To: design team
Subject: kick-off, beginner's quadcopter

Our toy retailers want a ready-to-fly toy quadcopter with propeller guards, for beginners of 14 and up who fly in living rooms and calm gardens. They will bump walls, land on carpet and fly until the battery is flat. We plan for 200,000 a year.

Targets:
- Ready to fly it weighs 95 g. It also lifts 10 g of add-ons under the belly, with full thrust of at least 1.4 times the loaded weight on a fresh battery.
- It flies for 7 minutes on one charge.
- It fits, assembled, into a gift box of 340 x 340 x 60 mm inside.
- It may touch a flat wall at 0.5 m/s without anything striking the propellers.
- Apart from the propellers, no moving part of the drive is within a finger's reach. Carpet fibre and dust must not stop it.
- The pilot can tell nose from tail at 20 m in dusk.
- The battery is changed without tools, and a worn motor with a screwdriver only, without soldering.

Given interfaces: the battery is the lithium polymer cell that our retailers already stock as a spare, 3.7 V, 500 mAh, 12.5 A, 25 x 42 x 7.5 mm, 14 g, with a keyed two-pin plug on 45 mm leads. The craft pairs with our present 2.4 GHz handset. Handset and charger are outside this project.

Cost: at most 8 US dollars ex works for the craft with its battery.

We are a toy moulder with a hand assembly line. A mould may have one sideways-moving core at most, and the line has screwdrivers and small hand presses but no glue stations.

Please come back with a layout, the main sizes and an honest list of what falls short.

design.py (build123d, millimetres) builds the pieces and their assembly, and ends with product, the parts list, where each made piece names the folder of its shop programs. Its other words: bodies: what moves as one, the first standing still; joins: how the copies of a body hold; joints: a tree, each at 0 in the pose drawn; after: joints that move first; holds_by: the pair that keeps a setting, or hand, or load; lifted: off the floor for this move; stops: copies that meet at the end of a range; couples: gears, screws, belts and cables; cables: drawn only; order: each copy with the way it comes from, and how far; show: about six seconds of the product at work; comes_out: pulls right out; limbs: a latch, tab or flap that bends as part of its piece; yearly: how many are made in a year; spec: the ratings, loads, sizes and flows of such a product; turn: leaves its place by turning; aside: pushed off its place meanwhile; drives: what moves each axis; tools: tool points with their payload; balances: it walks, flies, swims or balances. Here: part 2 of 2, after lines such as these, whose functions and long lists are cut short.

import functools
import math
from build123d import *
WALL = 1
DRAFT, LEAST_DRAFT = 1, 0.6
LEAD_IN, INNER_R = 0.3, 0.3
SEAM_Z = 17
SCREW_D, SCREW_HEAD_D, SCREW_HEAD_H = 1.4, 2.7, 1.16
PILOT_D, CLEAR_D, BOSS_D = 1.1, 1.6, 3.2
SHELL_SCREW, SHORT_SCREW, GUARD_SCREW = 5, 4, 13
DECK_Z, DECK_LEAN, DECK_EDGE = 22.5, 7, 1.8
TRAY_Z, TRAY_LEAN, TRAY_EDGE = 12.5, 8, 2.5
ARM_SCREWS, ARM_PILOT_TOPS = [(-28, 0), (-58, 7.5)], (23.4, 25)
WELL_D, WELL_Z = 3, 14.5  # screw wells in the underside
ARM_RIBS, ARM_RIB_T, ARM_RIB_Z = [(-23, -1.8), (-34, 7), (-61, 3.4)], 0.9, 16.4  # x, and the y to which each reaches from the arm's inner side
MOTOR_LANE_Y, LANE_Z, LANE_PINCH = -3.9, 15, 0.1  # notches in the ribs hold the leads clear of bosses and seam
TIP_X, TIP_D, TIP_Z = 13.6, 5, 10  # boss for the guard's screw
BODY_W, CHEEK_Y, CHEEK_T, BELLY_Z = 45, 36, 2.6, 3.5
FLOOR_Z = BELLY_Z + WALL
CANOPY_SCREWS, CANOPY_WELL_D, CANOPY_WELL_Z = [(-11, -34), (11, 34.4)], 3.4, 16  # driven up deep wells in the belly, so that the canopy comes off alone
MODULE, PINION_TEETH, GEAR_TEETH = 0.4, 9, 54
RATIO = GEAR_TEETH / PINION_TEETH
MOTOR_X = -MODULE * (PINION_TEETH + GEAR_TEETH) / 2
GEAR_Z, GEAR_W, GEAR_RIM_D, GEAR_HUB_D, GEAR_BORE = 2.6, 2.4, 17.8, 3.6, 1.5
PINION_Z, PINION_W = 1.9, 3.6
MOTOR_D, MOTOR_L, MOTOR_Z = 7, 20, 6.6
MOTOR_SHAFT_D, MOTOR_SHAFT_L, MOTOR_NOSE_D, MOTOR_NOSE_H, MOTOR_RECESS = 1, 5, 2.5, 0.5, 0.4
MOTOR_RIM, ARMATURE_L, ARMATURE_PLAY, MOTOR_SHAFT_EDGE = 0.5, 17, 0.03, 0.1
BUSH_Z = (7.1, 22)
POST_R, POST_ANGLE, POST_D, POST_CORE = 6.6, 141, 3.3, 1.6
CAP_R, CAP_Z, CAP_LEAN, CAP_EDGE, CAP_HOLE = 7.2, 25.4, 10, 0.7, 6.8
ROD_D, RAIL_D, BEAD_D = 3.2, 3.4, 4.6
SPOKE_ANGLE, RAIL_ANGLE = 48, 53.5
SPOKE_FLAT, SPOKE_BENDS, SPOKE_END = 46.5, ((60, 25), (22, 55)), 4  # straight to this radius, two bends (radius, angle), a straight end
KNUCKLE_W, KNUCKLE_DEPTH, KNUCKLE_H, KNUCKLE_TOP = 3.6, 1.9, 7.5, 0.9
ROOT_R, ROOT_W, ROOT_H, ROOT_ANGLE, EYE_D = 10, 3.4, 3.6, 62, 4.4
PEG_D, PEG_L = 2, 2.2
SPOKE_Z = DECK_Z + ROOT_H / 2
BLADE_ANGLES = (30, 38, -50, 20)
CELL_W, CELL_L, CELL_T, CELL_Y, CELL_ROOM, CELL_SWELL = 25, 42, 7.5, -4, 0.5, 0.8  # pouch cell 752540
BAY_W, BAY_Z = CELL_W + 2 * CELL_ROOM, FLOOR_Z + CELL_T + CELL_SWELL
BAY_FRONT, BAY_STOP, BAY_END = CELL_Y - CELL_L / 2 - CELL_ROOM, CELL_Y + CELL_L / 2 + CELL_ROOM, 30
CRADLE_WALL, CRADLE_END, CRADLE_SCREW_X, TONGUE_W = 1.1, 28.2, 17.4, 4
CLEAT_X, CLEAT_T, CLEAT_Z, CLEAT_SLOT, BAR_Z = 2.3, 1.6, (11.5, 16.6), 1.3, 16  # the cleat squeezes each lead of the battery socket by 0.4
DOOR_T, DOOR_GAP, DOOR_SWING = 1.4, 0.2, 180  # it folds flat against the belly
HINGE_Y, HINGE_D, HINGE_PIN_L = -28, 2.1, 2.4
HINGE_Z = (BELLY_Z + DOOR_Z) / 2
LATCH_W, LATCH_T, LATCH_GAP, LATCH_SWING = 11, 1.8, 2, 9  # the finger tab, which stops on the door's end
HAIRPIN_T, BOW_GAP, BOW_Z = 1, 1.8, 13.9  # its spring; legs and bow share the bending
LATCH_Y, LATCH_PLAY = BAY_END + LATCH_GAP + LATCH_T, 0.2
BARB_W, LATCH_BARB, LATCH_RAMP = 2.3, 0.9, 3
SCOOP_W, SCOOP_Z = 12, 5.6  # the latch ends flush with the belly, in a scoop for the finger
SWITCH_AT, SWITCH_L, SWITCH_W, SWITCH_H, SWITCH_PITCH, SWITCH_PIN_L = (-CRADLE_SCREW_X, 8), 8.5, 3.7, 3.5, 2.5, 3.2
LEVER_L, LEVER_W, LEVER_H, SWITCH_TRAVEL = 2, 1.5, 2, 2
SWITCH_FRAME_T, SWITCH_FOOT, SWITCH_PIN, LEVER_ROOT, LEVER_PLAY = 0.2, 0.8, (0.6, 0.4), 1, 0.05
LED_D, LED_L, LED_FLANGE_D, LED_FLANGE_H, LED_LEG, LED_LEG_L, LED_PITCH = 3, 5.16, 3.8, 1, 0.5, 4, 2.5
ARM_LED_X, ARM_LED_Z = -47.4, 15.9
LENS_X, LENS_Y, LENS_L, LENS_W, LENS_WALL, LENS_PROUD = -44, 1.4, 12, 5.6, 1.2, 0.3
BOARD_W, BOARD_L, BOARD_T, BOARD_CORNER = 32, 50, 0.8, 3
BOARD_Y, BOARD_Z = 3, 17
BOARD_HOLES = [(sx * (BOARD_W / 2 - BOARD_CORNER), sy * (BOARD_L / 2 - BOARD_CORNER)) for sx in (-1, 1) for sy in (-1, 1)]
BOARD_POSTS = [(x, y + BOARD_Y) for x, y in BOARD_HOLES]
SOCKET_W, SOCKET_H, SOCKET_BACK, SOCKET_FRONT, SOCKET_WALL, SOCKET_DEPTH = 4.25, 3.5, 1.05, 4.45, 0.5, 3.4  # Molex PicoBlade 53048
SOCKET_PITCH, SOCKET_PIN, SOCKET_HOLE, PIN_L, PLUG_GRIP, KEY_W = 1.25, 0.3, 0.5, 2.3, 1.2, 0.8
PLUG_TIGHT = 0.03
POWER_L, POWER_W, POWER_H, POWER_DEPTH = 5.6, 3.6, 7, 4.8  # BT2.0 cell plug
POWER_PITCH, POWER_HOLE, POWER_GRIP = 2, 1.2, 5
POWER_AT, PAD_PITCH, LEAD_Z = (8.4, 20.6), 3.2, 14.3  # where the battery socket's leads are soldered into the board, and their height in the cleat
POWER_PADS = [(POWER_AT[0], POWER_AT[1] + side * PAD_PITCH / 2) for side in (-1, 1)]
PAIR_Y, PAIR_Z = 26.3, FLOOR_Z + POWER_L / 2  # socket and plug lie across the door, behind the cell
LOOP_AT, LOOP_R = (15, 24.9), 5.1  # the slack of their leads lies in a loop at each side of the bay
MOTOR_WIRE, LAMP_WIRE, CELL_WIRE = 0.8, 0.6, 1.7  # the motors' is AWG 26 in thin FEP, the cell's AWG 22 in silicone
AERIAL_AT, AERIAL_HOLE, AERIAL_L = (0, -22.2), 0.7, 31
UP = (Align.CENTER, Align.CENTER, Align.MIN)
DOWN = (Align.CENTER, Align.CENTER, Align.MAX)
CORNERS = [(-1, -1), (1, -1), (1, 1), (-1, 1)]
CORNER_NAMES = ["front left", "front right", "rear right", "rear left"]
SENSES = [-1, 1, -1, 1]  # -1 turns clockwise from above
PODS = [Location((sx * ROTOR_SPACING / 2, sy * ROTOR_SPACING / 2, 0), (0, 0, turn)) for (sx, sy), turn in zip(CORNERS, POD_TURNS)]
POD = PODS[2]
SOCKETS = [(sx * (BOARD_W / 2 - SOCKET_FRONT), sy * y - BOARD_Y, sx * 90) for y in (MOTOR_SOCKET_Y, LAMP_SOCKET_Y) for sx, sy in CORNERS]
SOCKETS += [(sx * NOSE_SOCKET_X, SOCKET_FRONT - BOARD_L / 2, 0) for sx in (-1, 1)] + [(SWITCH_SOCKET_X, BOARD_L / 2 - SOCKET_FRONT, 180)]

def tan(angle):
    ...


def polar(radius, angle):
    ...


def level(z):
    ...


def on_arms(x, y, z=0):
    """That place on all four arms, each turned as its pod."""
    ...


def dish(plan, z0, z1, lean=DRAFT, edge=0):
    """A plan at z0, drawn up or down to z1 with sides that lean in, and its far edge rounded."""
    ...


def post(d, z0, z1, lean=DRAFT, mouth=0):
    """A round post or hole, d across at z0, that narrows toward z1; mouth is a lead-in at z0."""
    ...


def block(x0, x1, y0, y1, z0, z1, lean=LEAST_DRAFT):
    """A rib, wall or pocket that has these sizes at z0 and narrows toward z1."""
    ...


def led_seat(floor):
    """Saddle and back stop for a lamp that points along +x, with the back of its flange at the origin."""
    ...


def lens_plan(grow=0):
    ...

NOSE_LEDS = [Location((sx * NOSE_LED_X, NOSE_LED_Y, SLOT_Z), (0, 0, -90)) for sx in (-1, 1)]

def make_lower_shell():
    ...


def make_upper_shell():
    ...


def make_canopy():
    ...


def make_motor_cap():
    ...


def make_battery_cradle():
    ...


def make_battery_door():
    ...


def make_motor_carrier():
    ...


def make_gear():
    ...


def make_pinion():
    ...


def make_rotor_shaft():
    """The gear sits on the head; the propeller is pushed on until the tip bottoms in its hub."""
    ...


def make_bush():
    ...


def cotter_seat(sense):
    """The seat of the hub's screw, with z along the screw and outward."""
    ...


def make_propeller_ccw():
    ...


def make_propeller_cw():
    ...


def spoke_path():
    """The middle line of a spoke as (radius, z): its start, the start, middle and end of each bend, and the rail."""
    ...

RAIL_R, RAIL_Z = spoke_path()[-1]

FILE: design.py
def make_guard():
    path = spoke_path()
    with BuildPart() as knuckle:  # fills the corner between spoke and rail so that the mould opens
        with BuildSketch(Plane.XZ):
            Polygon((RAIL_R - KNUCKLE_DEPTH, RAIL_Z - KNUCKLE_H), path[-2], (RAIL_R, RAIL_Z), (RAIL_R, RAIL_Z + KNUCKLE_TOP),
                    (RAIL_R - KNUCKLE_DEPTH + KNUCKLE_H * tan(DRAFT), RAIL_Z + KNUCKLE_TOP), align=None)
        extrude(amount=KNUCKLE_W, both=True)
        add(block(SPOKE_FLAT, 2 * RAIL_R, -KNUCKLE_W / 2, KNUCKLE_W / 2, RAIL_Z + KNUCKLE_TOP, SPOKE_Z), mode=Mode.INTERSECT)
    with BuildPart() as spoke:
        with BuildLine(Plane.XZ):
            Line(*path[:2])
            ThreePointArc(*path[1:4])
            ThreePointArc(*path[3:6])
            Line(*path[5:])
        with BuildSketch(Plane.YZ.offset(ROOT_R)):
            with Locations(Location((0, SPOKE_Z), 90)):
                Circle(ROD_D / 2)
        sweep()
        add(knuckle.part)
    eyes = [polar(ROOT_R, ROOT_ANGLE), polar(ROOT_R, -ROOT_ANGLE)]
    with BuildPart() as guard:
        with BuildSketch(Plane.XZ.rotated((0, 0, -RAIL_ANGLE))):
            with Locations((RAIL_R, RAIL_Z)):
                Circle(RAIL_D / 2)
        revolve(revolution_arc=2 * RAIL_ANGLE)
        with Locations(*[Location((*polar(RAIL_R, side * RAIL_ANGLE), RAIL_Z), (0, 0, side * (RAIL_ANGLE + 90))) for side in (-1, 1)]):
            Sphere(BEAD_D / 2)
        with Locations(*[Rot(0, 0, a) for a in (-SPOKE_ANGLE, 0, SPOKE_ANGLE)]):
            add(spoke.part)
        with BuildSketch() as root:  # a crescent round the cap, with an eye at each end and one for the screw
            with BuildLine(mode=Mode.PRIVATE):
                crescent = CenterArc((0, 0), ROOT_R, -ROOT_ANGLE, 2 * ROOT_ANGLE)
            SlotArc(crescent, ROOT_W)
            with Locations(*eyes):
                Circle(EYE_D / 2)
            with Locations(((ROOT_R + WALL + TIP_X) / 2, 0)):
                SlotCenterToCenter(TIP_X - ROOT_R - WALL, TIP_D)
        add([dish(root.sketch, SPOKE_Z, z) for z in (DECK_Z, DECK_Z + ROOT_H)])
        with Locations(*eyes):
            add(post(PEG_D, DECK_Z, DECK_Z - PEG_L, 2 * DRAFT))
            add(post(PEG_D, DECK_Z + ROOT_H, DECK_Z + WALL), mode=Mode.SUBTRACT)
        with Locations((TIP_X, 0)):
            add(post(CLEAR_D, DECK_Z + ROOT_H, DECK_Z, LEAST_DRAFT), mode=Mode.SUBTRACT)
    return guard.part


def make_lens():
    """Its origin lies on the floor, under its middle."""
    floor, bottom = TRAY_Z + WALL, TRAY_Z - LENS_PROUD
    with BuildPart() as lens:
        add([dish(lens_plan(), floor, bottom, DRAFT, LEAD_IN), dish(lens_plan(WALL), floor, floor + LENS_WALL)])
        add(dish(lens_plan(-LENS_WALL), floor + LENS_WALL, bottom + LENS_WALL), mode=Mode.SUBTRACT)
        with Locations((ARM_LED_X - LENS_X, 0, ARM_LED_Z)):
            add(led_seat(floor - ARM_LED_Z - LEAD_IN))
    return lens.part


# ---------------------------------------------------------------- board and bought parts

SOCKET_PINS = [(Location((x, y), turn) * Pos(side * SOCKET_PITCH / 2, 0)).position for x, y, turn in SOCKETS for side in (-1, 1)]


def make_flight_board():
    with BuildPart() as board:
        with BuildSketch():
            RectangleRounded(BOARD_W, BOARD_L, BOARD_CORNER)
            for places, d in ((BOARD_HOLES, CLEAR_D), (SOCKET_PINS, SOCKET_HOLE), (POWER_PADS, POWER_HOLE), ([AERIAL_AT], AERIAL_HOLE)):
                with Locations(*places):
                    Circle(d / 2, mode=Mode.SUBTRACT)
        extrude(amount=BOARD_T)
    return board.part


def plug_nose(depth, width, height):
    """The keyed part of a plug, from z = 0 down."""
    with BuildPart() as nose:
        with BuildSketch():
            Rectangle(width - 2 * SOCKET_WALL, height - 2 * SOCKET_WALL)
            with Locations((0, height / 2)):
                Rectangle(KEY_W, 2 * SOCKET_WALL, align=(Align.CENTER, Align.MAX))
        extrude(amount=-depth)
    return nose.part


SOCKET_MOUTH = Location((0, -SOCKET_FRONT, SOCKET_H / 2), (90, 0, 0))
POWER_MOUTH = Pos(0, 0, POWER_H)


def make_socket():
    with BuildPart() as socket:
        with Locations((0, SOCKET_BACK, 0)):
            Box(SOCKET_W, SOCKET_BACK + SOCKET_FRONT, SOCKET_H, align=(Align.CENTER, Align.MAX, Align.MIN))
        with Locations(SOCKET_MOUTH):
            add(plug_nose(SOCKET_DEPTH, SOCKET_W, SOCKET_H), mode=Mode.SUBTRACT)
        with GridLocations(SOCKET_PITCH, 0, 2, 1):
            Box(SOCKET_PIN, SOCKET_PIN, PIN_L, align=DOWN)
    return socket.part


def make_plug():
    with BuildPart() as plug:
        Box(SOCKET_W, SOCKET_H - SOCKET_WALL, PLUG_GRIP, align=UP)
        add(plug_nose(SOCKET_DEPTH, SOCKET_W + PLUG_TIGHT, SOCKET_H))
    return plug.part


def make_battery_socket():
    with BuildPart() as socket:
        Box(POWER_L, POWER_W, POWER_H, align=UP)
        with Locations(POWER_MOUTH):
            add(plug_nose(POWER_DEPTH, POWER_L, POWER_W), mode=Mode.SUBTRACT)
    return socket.part


def make_battery_plug():
    with BuildPart() as plug:
        Box(POWER_L, POWER_W, POWER_GRIP, align=UP)
        add(plug_nose(POWER_DEPTH, POWER_L + PLUG_TIGHT, POWER_W))
    return plug.part


def make_cell():
    with BuildPart() as cell:
        Box(CELL_W, CELL_L, CELL_T, align=UP)
        fillet(cell.edges().filter_by(Axis.Y), CELL_T / 4)
        chamfer(cell.faces().sort_by(Axis.Y)[0].edges(), LEAD_IN)
    return cell.part


def make_motor_can():
    with BuildPart() as can:
        Cylinder(MOTOR_D / 2, MOTOR_L, align=DOWN)
        fillet(can.edges().group_by(Axis.Z)[-1], MOTOR_RECESS)
        Cylinder(MOTOR_NOSE_D / 2, MOTOR_NOSE_H, align=UP)
        with Locations((0, 0, -MOTOR_L)):
            Cylinder(MOTOR_D / 2 - MOTOR_RIM, MOTOR_RECESS, align=UP, mode=Mode.SUBTRACT)
        with Locations((0, 0, MOTOR_NOSE_H)):
            Hole(MOTOR_SHAFT_D / 2 + ARMATURE_PLAY, MOTOR_NOSE_H + ARMATURE_L + 2 * MOTOR_RIM)
    return can.part


def make_motor_shaft():
    with BuildPart() as shaft:
        with Locations((0, 0, MOTOR_SHAFT_L)):
            Cylinder(MOTOR_SHAFT_D / 2, MOTOR_SHAFT_L + ARMATURE_L, align=DOWN)
        chamfer(shaft.edges().group_by(Axis.Z)[-1], MOTOR_SHAFT_EDGE)
    return shaft.part


def make_led():
    with BuildPart() as led:
        Cylinder(LED_D / 2, LED_L, align=UP)
        fillet(led.edges().sort_by(Axis.Z)[-1], 0.9 * LED_D / 2)
        Cylinder(LED_FLANGE_D / 2, LED_FLANGE_H, align=UP)
        with GridLocations(LED_PITCH, 0, 2, 1):
            Box(LED_LEG, LED_LEG, LED_LEG_L, align=DOWN)
    return led.part


def make_switch_body():
    with BuildPart() as body:
        Box(SWITCH_L - 2 * SWITCH_FRAME_T, SWITCH_W - 2 * SWITCH_FRAME_T, SWITCH_H, align=UP)
        with Locations((0, 0, SWITCH_H)):
            Box(SWITCH_L, SWITCH_W, SWITCH_H - SWITCH_FOOT, align=DOWN)  # steel frame folded round the base
            Box(LEVER_L + SWITCH_TRAVEL + 2 * LEVER_PLAY, LEVER_W + 4 * LEVER_PLAY, LEVER_ROOT, align=DOWN, mode=Mode.SUBTRACT)
        with GridLocations(SWITCH_PITCH, 0, 3, 1):
            Box(*SWITCH_PIN, SWITCH_PIN_L, align=DOWN)
    return body.part


def make_switch_lever():
    with BuildPart() as lever:
        with Locations((-SWITCH_TRAVEL / 2, 0, SWITCH_H - LEVER_ROOT + LEVER_PLAY)):
            Box(LEVER_L, LEVER_W, LEVER_H + LEVER_ROOT - LEVER_PLAY, align=UP)
    return lever.part


def make_screw(length):
    with BuildPart() as screw:
        with BuildSketch(Plane.XZ):
            with BuildLine():
                Polyline((0, -length), (0.1 * SCREW_D, -length), (SCREW_D / 2, 0.8 * SCREW_D - length), (SCREW_D / 2, 0), (SCREW_HEAD_D / 2, 0),
                         (SCREW_HEAD_D / 2, 0.55 * SCREW_HEAD_H), (0.35 * SCREW_HEAD_D, SCREW_HEAD_H), (0, SCREW_HEAD_H), close=True)
            make_face()
        revolve()
        with BuildSketch(level(SCREW_HEAD_H)):  # cross recess
            for turn in (0, 90):
                Rectangle(SCREW_D, SCREW_D / 4, rotation=turn)
        extrude(amount=-SCREW_HEAD_H / 2, mode=Mode.SUBTRACT)
    return screw.part


# ---------------------------------------------------------------- places

FLIP = Rot(180, 0, 0)
ROTORS = [Location(pod.position, (0, 0, angle)) for pod, angle in zip(PODS, BLADE_ANGLES)]
MOTORS = [pod * Pos(MOTOR_X, 0, MOTOR_Z) * FLIP for pod in PODS]
LED_ALONG_X = Rot(0, 90, 0) * Rot(0, 0, 90)
ARM_LEDS = [place * LED_ALONG_X for place in on_arms(ARM_LED_X, LENS_Y, ARM_LED_Z)]
BOARD = Pos(0, BOARD_Y, BOARD_Z)
BOARD_SOCKETS = [BOARD * Location((x, y, BOARD_T), (0, 0, turn)) for x, y, turn in SOCKETS]
BATTERY_SOCKET = Plane((-(POWER_H + POWER_GRIP) / 2, PAIR_Y, PAIR_Z), x_dir=(0, 0, 1), z_dir=(1, 0, 0)).location
SWITCH = Location((*SWITCH_AT, FLOOR_Z + SWITCH_H), (0, 0, 90)) * FLIP

if __name__ == "__main__":
    carrier, cap, guard, gear, pinion, shaft, bush = make_motor_carrier(), make_motor_cap(), make_guard(), make_gear(), make_pinion(), make_rotor_shaft(), make_bush()
    propeller_cw, propeller_ccw, can, motor_shaft = make_propeller_cw(), make_propeller_ccw(), make_motor_can(), make_motor_shaft()
    lens, led, socket, plug = make_lens(), make_led(), make_socket(), make_plug()
    shell_screw, short_screw, guard_screw = (make_screw(length) for length in (SHELL_SCREW, SHORT_SCREW, GUARD_SCREW))
    assembly = Compound(children=[
        Location() * make_lower_shell(),  # Lower shell-1
        Location() * make_upper_shell(),  # Upper shell-1
        Location() * make_canopy(),  # Canopy-1
        Location() * make_battery_cradle(),  # Battery cradle-1
        Location() * make_battery_door(),  # Battery door-1
        *[pod * carrier for pod in PODS],  # Motor carrier
        *[pod * cap for pod in PODS],  # Motor cap
        *[pod * guard for pod in PODS],  # Guard
        *[pod * Pos(0, 0, z) * bush for z in BUSH_Z for pod in PODS],  # Bush
        *[place * can for place in MOTORS[0::2]],  # Motor A
        *[place * can for place in MOTORS[1::2]],  # Motor B
        *[place * motor_shaft for place in MOTORS[0::2]],  # Motor A shaft
        *[place * motor_shaft for place in MOTORS[1::2]],  # Motor B shaft
        *[pod * Pos(MOTOR_X, 0, PINION_Z) * pinion for pod in PODS],  # Pinion
        *[pod * Location((0, 0, GEAR_Z), (0, 0, 180 / GEAR_TEETH)) * gear for pod in PODS],  # Gear
        *[rotor * Pos(0, 0, GEAR_Z) * shaft for rotor in ROTORS],  # Rotor shaft
        *[rotor * propeller_cw for rotor in ROTORS[0::2]],  # Propeller A
        *[rotor * propeller_ccw for rotor in ROTORS[1::2]],  # Propeller B
        *[place * lens for place in on_arms(LENS_X, LENS_Y)[:2]],  # Front lens
        *[place * lens for place in on_arms(LENS_X, LENS_Y)[2:]],  # Rear lens
        *[place * led for place in ARM_LEDS[:2] + [place * LED_ALONG_X for place in NOSE_LEDS]],  # Red LED
        *[place * led for place in ARM_LEDS[2:]],  # Green LED
        BOARD * make_flight_board(),  # Flight board-1
        *[place * socket for place in BOARD_SOCKETS],  # Socket
        *[place * SOCKET_MOUTH * plug for place in BOARD_SOCKETS],  # Plug
        BATTERY_SOCKET * make_battery_socket(),  # Battery socket-1
        BATTERY_SOCKET * POWER_MOUTH * make_battery_plug(),  # Battery plug-1
        Pos(0, CELL_Y, FLOOR_Z) * make_cell(),  # Cell-1
        SWITCH * make_switch_body(),  # Switch-1
        SWITCH * make_switch_lever(),  # Switch lever-1
        *[place * FLIP * shell_screw for at in ARM_SCREWS for place in on_arms(*at, WELL_Z)],  # Shell screw
        *[pod * Pos(*polar(POST_R, side * POST_ANGLE), CAP_Z) * shell_screw for pod in PODS for side in (-1, 1)],  # Cap screw
        *[Pos(x, y, CANOPY_WELL_Z) * FLIP * shell_screw for x, y in CANOPY_SCREWS],  # Canopy screw
        *[Pos(side * CRADLE_SCREW_X, 0, BAY_Z + WALL) * shell_screw for side in (-1, 1)],  # Cradle screw
        *[Pos(x, y, BOARD_Z + BOARD_T) * short_screw for x, y in BOARD_POSTS],  # Board screw
        *[pod * Pos(TIP_X, 0, DECK_Z + ROOT_H) * guard_screw for pod in PODS],  # Guard screw
        *[rotor * cotter_seat(sense) * shell_screw for rotor, sense in zip(ROTORS, SENSES)],  # Hub screw
    ])


# ---------------------------------------------------------------- wiring

PLUS, MINUS = -1, 1  # the sides of pin 1 and pin 2 in every plug


def along(place, point, way):
    """A cable's point and heading, given in the frame of a part."""
    at = (place * Pos(point)).position
    return ["frame", list(at), list(((place * Pos(Vector(point) + Vector(way))).position - at).normalized())]


def along_arm(corner, point, way):
    _, at, heading = along(POD, point, way)
    return ["frame", *([corner[0] * x, corner[1] * y, z] for x, y, z in (at, heading))]


def into_plug(k, pole):
    return along(BOARD_SOCKETS[k] * SOCKET_MOUTH, (pole * SOCKET_PITCH / 2, 0, PLUG_GRIP), (0, 0, -1))


def wire(d, colour, *through):
    return {"d": d, "finish": colour + " plastic", "through": list(through)}


def motor_wire(k, pole, colour):
    """Out of the end cap and down inside the dome; then both leads run on the same side of the screw boss, in the ribs' notches."""
    corner, side = CORNERS[k], pole * math.prod(CORNERS[k])
    y, lane, top = side * MOTOR_D / 5, MOTOR_LANE_Y + side * MOTOR_WIRE / 2, MOTOR_Z + MOTOR_L
    route = [((MOTOR_X, y, top - MOTOR_RECESS), (-1, 0, 2)), ((-15.2, y, top + 1.2), (-1, 0, 0)), ((-17.9, y, top - 1.5), (0, 0, -1)), ((-17.9, side * 0.6 - 2, 20), (0, -1, -3)),
             *[((x, lane, LANE_Z), (-1, 0, 0)) for x, _ in ARM_RIBS], ((-73, side * 0.5 - 2.8, 17.5), (-6, 1, 1.5))]
    return wire(MOTOR_WIRE, colour, *[along_arm(corner, *stop) for stop in route], into_plug(k, pole))


def arm_lamp_wire(k, pole, colour):
    corner, side = CORNERS[k], pole * math.prod(CORNERS[k])
    route = [((ARM_LED_X - LED_LEG_L, LENS_Y + side * LED_PITCH / 2, ARM_LED_Z), (-1, 0, 0)), ((ARM_RIBS[-1][0], LENS_Y + side * LAMP_WIRE / 2, LANE_Z), (-1, 0, 0)),
             ((-69, LENS_Y + side * 0.5, 17.5), (-2, 0, 1))]
    return wire(LAMP_WIRE, colour, *[along_arm(corner, *stop) for stop in route], into_plug(4 + k, pole))


def nose_lamp_wire(k, pole, colour):
    y = pole * LED_PITCH / 2
    route = [((-LED_LEG_L, y, 0), (-1, 0, 0)), ((-6.4, y, 2.4), (0, 0, 1)), ((-6.4, y, 5), (0, 0, 1))]
    return wire(LAMP_WIRE, colour, *[along(NOSE_LEDS[k], *stop) for stop in route], into_plug(8 + k, pole))


def switch_wire(pin, pole):
    """Up from the switch, back beside the board, and round under the rear bridge."""
    x, y, out = SWITCH_AT[0], SWITCH_AT[1] + pin * SWITCH_PITCH, -pole * 0.6
    route = [((x, y, FLOOR_Z + SWITCH_H + SWITCH_PIN_L), (0, 0, 1)), ((x, y, BAY_Z), (0, 0, 1)), ((x - out, y + 3.5, 16), (0, 1, 0)), ((x - out, 26, 16), (0, 1, 0)),
             ((-9, 33.5 + out, 18.8), (4, 0, 1))]
    return wire(LAMP_WIRE, "yellow", *[along(Location(), *stop) for stop in route], into_plug(10, pole))


def slack(side, pole):
    """The loop that a battery lead makes beside the bay, from its front to the back of plug or socket; the minus lead lies on the plus lead."""
    z, back = PAIR_Z + pole * POWER_PITCH / 2, (POWER_H + POWER_GRIP) / 2
    loop = [(Vector(LOOP_AT) + Vector(polar(LOOP_R, angle)), polar(1, angle + 90)) for angle in range(-90, 91, 45)]
    loop += [(Vector(LOOP_AT[0] + back, LOOP_AT[1] + LOOP_R + PAIR_Y) / 2, (-1, -1)), (Vector(back, PAIR_Y), (-1, 0))]
    return [along(Location(), (side * at.X, at.Y, z), (side * dx, dy, 0)) for at, (dx, dy) in loop]


def cell_wire(pole, colour):
    """45 long: along the cell's end, and round to the plug."""
    z = PAIR_Z + pole * POWER_PITCH / 2
    route = [((-3.5, CELL_Y + CELL_L / 2 + CELL_WIRE / 4, z), (4, 1, 0)), ((9, LOOP_AT[1] - LOOP_R, z), (1, 0, 0))]
    return wire(CELL_WIRE, colour, *[["cell", *along(Location(), *stop)[1:]] for stop in route], *slack(1, pole))


def socket_wire(pole, colour):
    """From the board in a bow to the cleat, which takes the pull. The 45 beyond it let the socket hang over 30 below the belly."""
    y = POWER_AT[1] + BOARD_Y + pole * PAD_PITCH / 2
    route = [((POWER_AT[0], y, BOARD_Z), (-3, 0, -4)), *[((CLEAT_X + side * CLEAT_T / 2, y, LEAD_Z), (-1, 0, 0)) for side in (1, -1)],
             ((-7, 21.6 + pole * 0.8, 10.6 + pole), (-4, -1 - pole / 2, -3))]
    return wire(CELL_WIRE, colour, *[along(Location(), *stop) for stop in route], *slack(-1, pole))


AERIAL = [((*AERIAL_AT, BOARD_T), (0, 0, 1)), ((4, AERIAL_AT[1] + 7, 10), (0.3, 1, 0.3)), ((6, AERIAL_AT[1] + AERIAL_L - 8, 12), (0, 1, 0))]


# ---------------------------------------------------------------- product

def copies(name, *numbers):
    return [f"{name}-{n}" for n in numbers]


def every(name, count):
    return copies(name, *range(1, count + 1))


def handed(name, k):
    """Corners 1 and 3 take the A parts, 2 and 4 the B parts."""
    return name.format("AB"[k % 2]) + f"-{k // 2 + 1}"


def put(names, way, travel):
    return {"put": names, "from": list(way), "travel": travel}


def facing(place, way):
    return along(place, (0, 0, 0), way)[2]


ABOVE, BELOW = (0, 0, 1), (0, 0, -1)
DOOR_OPEN = {"Battery door-1": [0, 0, -40], "latch": [0, 0, -40]}  # the door stays on its pins and swings open
BLACK = "#1b1d1c plastic"
MOTOR_NAME = "coreless motor 7 x 20, shaft 1, 3.7 V, 48000 rpm, 90 mm "
SWITCH_NAME = "slide switch SPDT, 8.5 x 3.7, 2 mm travel, lever 2"
MOTOR_TORQUE, MOTOR_PEAK, MESH_EFFICIENCY, ROTOR_RPM = 0.0008, 0.0015, 0.9, 6600  # N m at 1.2 A and at 2.1 A; full throttle


def moulded(folder, material, finish=BLACK):
    return {"folder": folder, "material": material, "finish": finish}


def screws(length):
    return {"bought": f"TAPPING {SCREW_D}x{length}", "finish": "blackened steel"}


def drive_steps(k):
    """Each drive is built aside, lifted by its shaft's tip and lowered into its cup, whose sole then keeps the spindle in."""
    n = k + 1
    motor = [put([handed("Motor {}", k), handed("Motor {} shaft", k)], ABOVE, 30), put([f"Pinion-{n}"], BELOW, 10)]
    return [{"group": f"motor {n}", "steps": motor},
            {"group": f"spindle {n}", "steps": [{"put": [f"Rotor shaft-{n}"]}, put([f"Gear-{n}"], ABOVE, 45)]},
            {"group": f"drive {n}", "steps": [{"put": [f"Motor carrier-{n}"]}, put([f"Bush-{n}"], BELOW, 10), put([f"Bush-{n + 4}"], ABOVE, 10),
                                              put([f"@motor {n}"], ABOVE, 30), put([f"@spindle {n}"], BELOW, 45)]},
            put([f"@drive {n}"], ABOVE, 30)]


product = {
    "name": "Toy quadcopter with propeller guards",
    "yearly": 200000,
    "pieces": {
        "Lower shell": moulded("lower_shell", "ABS"),
        "Upper shell": moulded("upper_shell", "ABS"),
        "Canopy": moulded("canopy", "ABS"),
        "Battery cradle": moulded("battery_cradle", "ABS"),
        "Battery door": moulded("battery_door", "ABS"),
        "Motor carrier": moulded("motor_carrier", "PA6", "white plastic"),
        "Motor cap": moulded("motor_cap", "ABS"),
        "Guard": moulded("guard", "PP"),
        "Propeller A": moulded("propeller_cw", "PP", "#454947 plastic"),
        "Propeller B": moulded("propeller_ccw", "PP", "#454947 plastic"),
        "Gear": moulded("gear", "acetal (POM)", "white plastic"),
        "Pinion": moulded("pinion", "PA6", "white plastic"),
        "Front lens": moulded("lens", "PC", "red plastic"),  # both kinds of lens are tinted and pass light
        "Rear lens": moulded("lens", "PC", "green plastic"),
        "Rotor shaft": {"folder": "rotor_shaft", "material": "stainless steel 304", "finish": "stainless steel"},
        "Flight board": {"folder": "flight_board", "material": "FR4", "finish": "red plastic"},
        "Bush": {"bought": "sintered bronze bush 1.5 x 4 x 2", "material": "sintered bronze SINT-A50, oil-soaked", "finish": "bronze", "grams": 0.14},
        "Motor A": {"bought": MOTOR_NAME + "red and blue leads", "material": "steel, nickel plated", "finish": "nickel", "grams": 3.31},
        "Motor A shaft": {"bought": MOTOR_NAME + "red and blue leads", "material": "stainless steel", "finish": "steel", "grams": 0.18},
        "Motor B": {"bought": MOTOR_NAME + "black and white leads", "material": "steel, nickel plated", "finish": "nickel", "grams": 3.31},
        "Motor B shaft": {"bought": MOTOR_NAME + "black and white leads", "material": "stainless steel", "finish": "steel", "grams": 0.18},
        "Cell": {"bought": "lithium polymer pouch cell 752540, 3.7 V, 500 mAh, 25 C, with protection board", "material": "cell in aluminium foil", "finish": "aluminium", "grams": 14},
        "Battery socket": {"bought": "BT2.0 socket, 2 poles, 9 A, 15 A peak, on two AWG 22 silicone leads, 55 mm", "material": "PA6", "finish": "white plastic", "grams": 0.15},
        "Battery plug": {"bought": "BT2.0 plug, 2 poles, 9 A, 15 A peak, on the cell's AWG 22 silicone leads, 45 mm", "material": "PA6", "finish": "white plastic", "grams": 0.15},
        "Socket": {"bought": "PicoBlade 53048 header, 2 pins, 1.25 pitch, right angle, 2.5 A", "material": "PA6", "finish": "white plastic", "grams": 0.07},
        "Plug": {"bought": "PicoBlade 51021 plug, 2 poles, 1.25 pitch, 2.5 A", "material": "PA6", "finish": "white plastic", "grams": 0.04},
        "Switch": {"bought": SWITCH_NAME, "material": "zinc steel", "finish": "zinc steel", "grams": 0.24},
        "Switch lever": {"bought": SWITCH_NAME, "material": "pom", "finish": "black plastic", "grams": 0.04},
        "Red LED": {"bought": "LED 3", "finish": "red plastic"},
        "Green LED": {"bought": "LED 3", "finish": "green plastic"},
        "Shell screw": screws(SHELL_SCREW),
        "Cap screw": screws(SHELL_SCREW),
        "Canopy screw": screws(SHELL_SCREW),
        "Cradle screw": screws(SHELL_SCREW),
        "Board screw": screws(SHORT_SCREW),
        "Guard screw": screws(GUARD_SCREW),
        "Hub screw": screws(SHELL_SCREW),
    },
    "bodies": {
        "frame": ["Lower shell-1"],
        **{f"{name} rotor": [f"Gear-{k + 1}", f"Rotor shaft-{k + 1}", handed("Propeller {}", k), f"Hub screw-{k + 1}"] for k, name in enumerate(CORNER_NAMES)},
        **{f"{name} armature": [handed("Motor {} shaft", k), f"Pinion-{k + 1}"] for k, name in enumerate(CORNER_NAMES)},
        "door": ["Battery door-1"],
        "lever": ["Switch lever-1"],
        "cell": ["Cell-1"],
    },
    "joins": [
        *[[f"Bush-{k + 1}", f"Motor carrier-{k % 4 + 1}", "press"] for k in range(8)],
        *[[handed("Motor {}", k), f"Motor carrier-{k + 1}", "press"] for k in range(4)],
        *[[f"Pinion-{k + 1}", handed("Motor {} shaft", k), "press"] for k in range(4)],
        *[[f"Gear-{k + 1}", f"Rotor shaft-{k + 1}", "press"] for k in range(4)],
        *[[handed("Propeller {}", k), f"Rotor shaft-{k + 1}", "press"] for k in range(4)],
        *[[name, "Flight board-1", "solder"] for name in every("Socket", len(SOCKETS))],
        # Plugs are mated by hand and held by their contacts
        *[[f"Plug-{k + 1}", f"Socket-{k + 1}", "press"] for k in range(len(SOCKETS))],
        ["Battery plug-1", "Battery socket-1", "press"],
    ],
    "joints": [
        *[{"name": f"{name} rotor", "type": "hinge", "on": "frame", "moves": f"{name} rotor", "at": list((pod * Pos(0, 0, SEAM_Z)).position), "axis": [0, 0, 1]} for name, pod in zip(CORNER_NAMES, PODS)],
        *[{"name": f"{name} motor", "type": "hinge", "on": "frame", "moves": f"{name} armature", "at": list(place.position), "axis": [0, 0, 1]} for name, place in zip(CORNER_NAMES, MOTORS)],
        {"name": "door", "type": "hinge", "on": "frame", "moves": "door", "at": [0, HINGE_Y, HINGE_Z], "axis": [-1, 0, 0], "range": [0, DOOR_SWING],
         "after": {"latch": LATCH_SWING}, "holds_by": ["Battery door-1", "Lower shell-1"], "lifted": True},
        # The cell lies loose on the shut door. It is tipped out with its plug and the socket, which are then pulled apart
        {"name": "cell", "type": "slide", "on": "frame", "moves": "cell", "at": [0, CELL_Y, FLOOR_Z], "axis": [0, 0, -1], "range": [0, 2 * CELL_T],
         "after": {"latch": LATCH_SWING, "door": DOOR_SWING}, "comes_out": True, "holds_by": ["Cell-1", "Battery door-1"], "lifted": True},
        {"name": "switch", "type": "slide", "on": "frame", "moves": "lever", "at": list(SWITCH.position), "axis": [0, 1, 0], "range": [0, SWITCH_TRAVEL]},
    ],
    "limbs": [{"name": "latch", "of": "Battery door-1", "box": [[-SCOOP_W / 2, BAY_END + BOW_GAP / 2, 0], [SCOOP_W / 2, LATCH_Y + 2 * LATCH_BARB, BOW_Z]],
               "at": [0, BAY_END + BOW_GAP + HAIRPIN_T / 2, BOW_Z], "axis": [-1, 0, 0], "range": [0, LATCH_SWING]}],
    "stops": [{"joint": "door", "at": 0, "between": ["Battery door-1", "Lower shell-1"]}, {"joint": "door", "at": DOOR_SWING, "between": ["Battery door-1", "Lower shell-1"]}],
    "couples": [{"follows": f"{name} motor", "drive": f"{name} rotor", "ratio": -RATIO, "between": [f"Pinion-{k + 1}", f"Gear-{k + 1}"]} for k, name in enumerate(CORNER_NAMES)],

    "drives": [{"joint": f"{name} rotor", "by": [handed("Motor {}", k), handed("Motor {} shaft", k)], "rated": MOTOR_TORQUE * RATIO * MESH_EFFICIENCY,
                "peak": MOTOR_PEAK * RATIO * MESH_EFFICIENCY, "speed": 6 * ROTOR_RPM, "brake": False} for k, name in enumerate(CORNER_NAMES)],
    # At full throttle the propellers lift 1.9 N, 1.7 times the weight; they hover at 5000 rpm. There is no load mount: the payload is taken at the belly
    "tools": [{"on": "Lower shell-1", "at": [0, 0, BELLY_Z], "payload_kg": 0.01}],
    "balances": True,
    # Cell rail, 3.7 V, fused at 10 A (the cell gives 12.5): from the cell's protection board through AWG 22 leads, the battery socket and the fuse F5 to the main MOSFET Q6,
    #   whose gate the slide switch works (yellow pair, plug 11).
    # Switched rail, 3.7 V: 2.4 A hovering, 4.9 A at full throttle, 8.5 A while all four run up. The switch cuts it, and with it all four drives.
    #   Motors, front left to rear left: low-side MOSFETs Q1 to Q4 (5.7 A), plugs 1 to 4, a pair of 0.8 leads each; 0.8 A hovering, 1.2 A at full throttle, 2.1 A while running up.
    #   A blocked rotor draws 5 A (0.54 ohm of winding, 0.2 of cell, leads and driver). Its own resettable fuse, F1 to F4 (holds 1.75 A, trips at 3.5), then cuts it to 0.2 A in about a second,
    #   whatever the controller or the MOSFET does; plug, leads, MOSFET and winding bear that second.
    #   Arm lamps (plugs 5 to 8) and nose lamps (plugs 9 and 10): 8 mA each, through MOSFET Q5.
    # Logic rail, 2.8 V, 40 mA, from the regulator: controller, gyro and accelerometer, and the receiver with its wire aerial.
    # There are no brakes or encoders.
    "cables": [
        *[motor_wire(k, pole, colour) for k in range(4) for pole, colour in zip((PLUS, MINUS), (("red", "blue"), ("white", "black"))[k % 2])],
        *[arm_lamp_wire(k, pole, colour) for k in range(4) for pole, colour in ((PLUS, "red"), (MINUS, "black"))],
        *[nose_lamp_wire(k, pole, colour) for k in range(2) for pole, colour in ((PLUS, "red"), (MINUS, "black"))],
        switch_wire(1, PLUS),
        switch_wire(0, MINUS),
        *[lead(pole, colour) for lead in (cell_wire, socket_wire) for pole, colour in ((PLUS, "red"), (MINUS, "black"))],
        wire(LAMP_WIRE, "white", *[along(BOARD, *stop) for stop in AERIAL]),
    ],
    "order": [
        {"put": ["Lower shell-1"]},
        *[step for k in range(4) for step in drive_steps(k)],
        put(every("Front lens", 2) + every("Rear lens", 2), ABOVE, 15),
        put(every("Red LED", 4) + every("Green LED", 2), ABOVE, 20),
        put(["Switch-1", "Switch lever-1"], ABOVE, 25),
        {**put(["Battery door-1"], ABOVE, 80), "turn": {"at": [0, HINGE_Y, HINGE_Z], "axis": [-1, 0, 0], "angle": 90}},
        put(["Battery cradle-1"], ABOVE, 25),
        put(every("Cradle screw", 2), ABOVE, 15),
        {"group": "board", "steps": [{"put": ["Flight board-1"]}, put(every("Socket", len(SOCKETS)), ABOVE, 10)]},
        # The battery socket hangs on the board's leads. It goes down through the window beside the cleat, the board follows, and a pull on the socket seats the leads in their notches.
        {"put": ["Battery socket-1"], "path": [[-2, -2, 0], [0, 0, 25]]},
        put(["@board"], ABOVE, 20),
        put(every("Board screw", 4), ABOVE, 15),
        # Each plug comes on the leads of its motor, lamp or switch, which are pressed into the notches of the open shell now
        *[put([f"Plug-{k + 1}"], facing(place, (0, -1, 0)), 2 * SOCKET_DEPTH) for k, place in enumerate(BOARD_SOCKETS)],
        put(["Upper shell-1"], ABOVE, 30),
        put(every("Shell screw", 8), BELOW, 20),
        put(["Canopy-1"], ABOVE, 40),
        put(every("Canopy screw", 2), BELOW, 15),
        put(every("Motor cap", 4), ABOVE, 25),
        put(every("Cap screw", 8), ABOVE, 25),
        put(every("Guard", 4), ABOVE, 25),
        put(every("Guard screw", 4), ABOVE, 20),
        # The knurl takes a propeller at any angle, so each is pushed on with its screw's seat toward the driver; the sole's pad bears the push.
        put(every("Propeller A", 2) + every("Propeller B", 2), ABOVE, 25),
        *[put([f"Hub screw-{k + 1}"], facing(rotor, (0, 1, 0)), 8) for k, rotor in enumerate(ROTORS)],
        # The plug comes on the cell's leads; it is joined to the socket outside the bay, and both are tucked in
        {"put": ["Battery plug-1"], "path": [[POWER_DEPTH + WALL, 0, 0], [0, 0, -15]], "aside": DOOR_OPEN},
        {**put(["Cell-1"], BELOW, 15), "aside": DOOR_OPEN},
    ],
    "show": [
        {"move": {"switch": SWITCH_TRAVEL}, "seconds": 0.5},
        {"light": True, "seconds": 0.5},
        {"move": {f"{name} rotor": sense * 360 for name, sense in zip(CORNER_NAMES, SENSES)}, "seconds": 1.5},
        {"move": {f"{name} rotor": sense * 2880 for name, sense in zip(CORNER_NAMES, SENSES)}, "seconds": 3.5, "steady": True},
    ],
    "spec": {"grams": 95, "volts": 3.7},
}
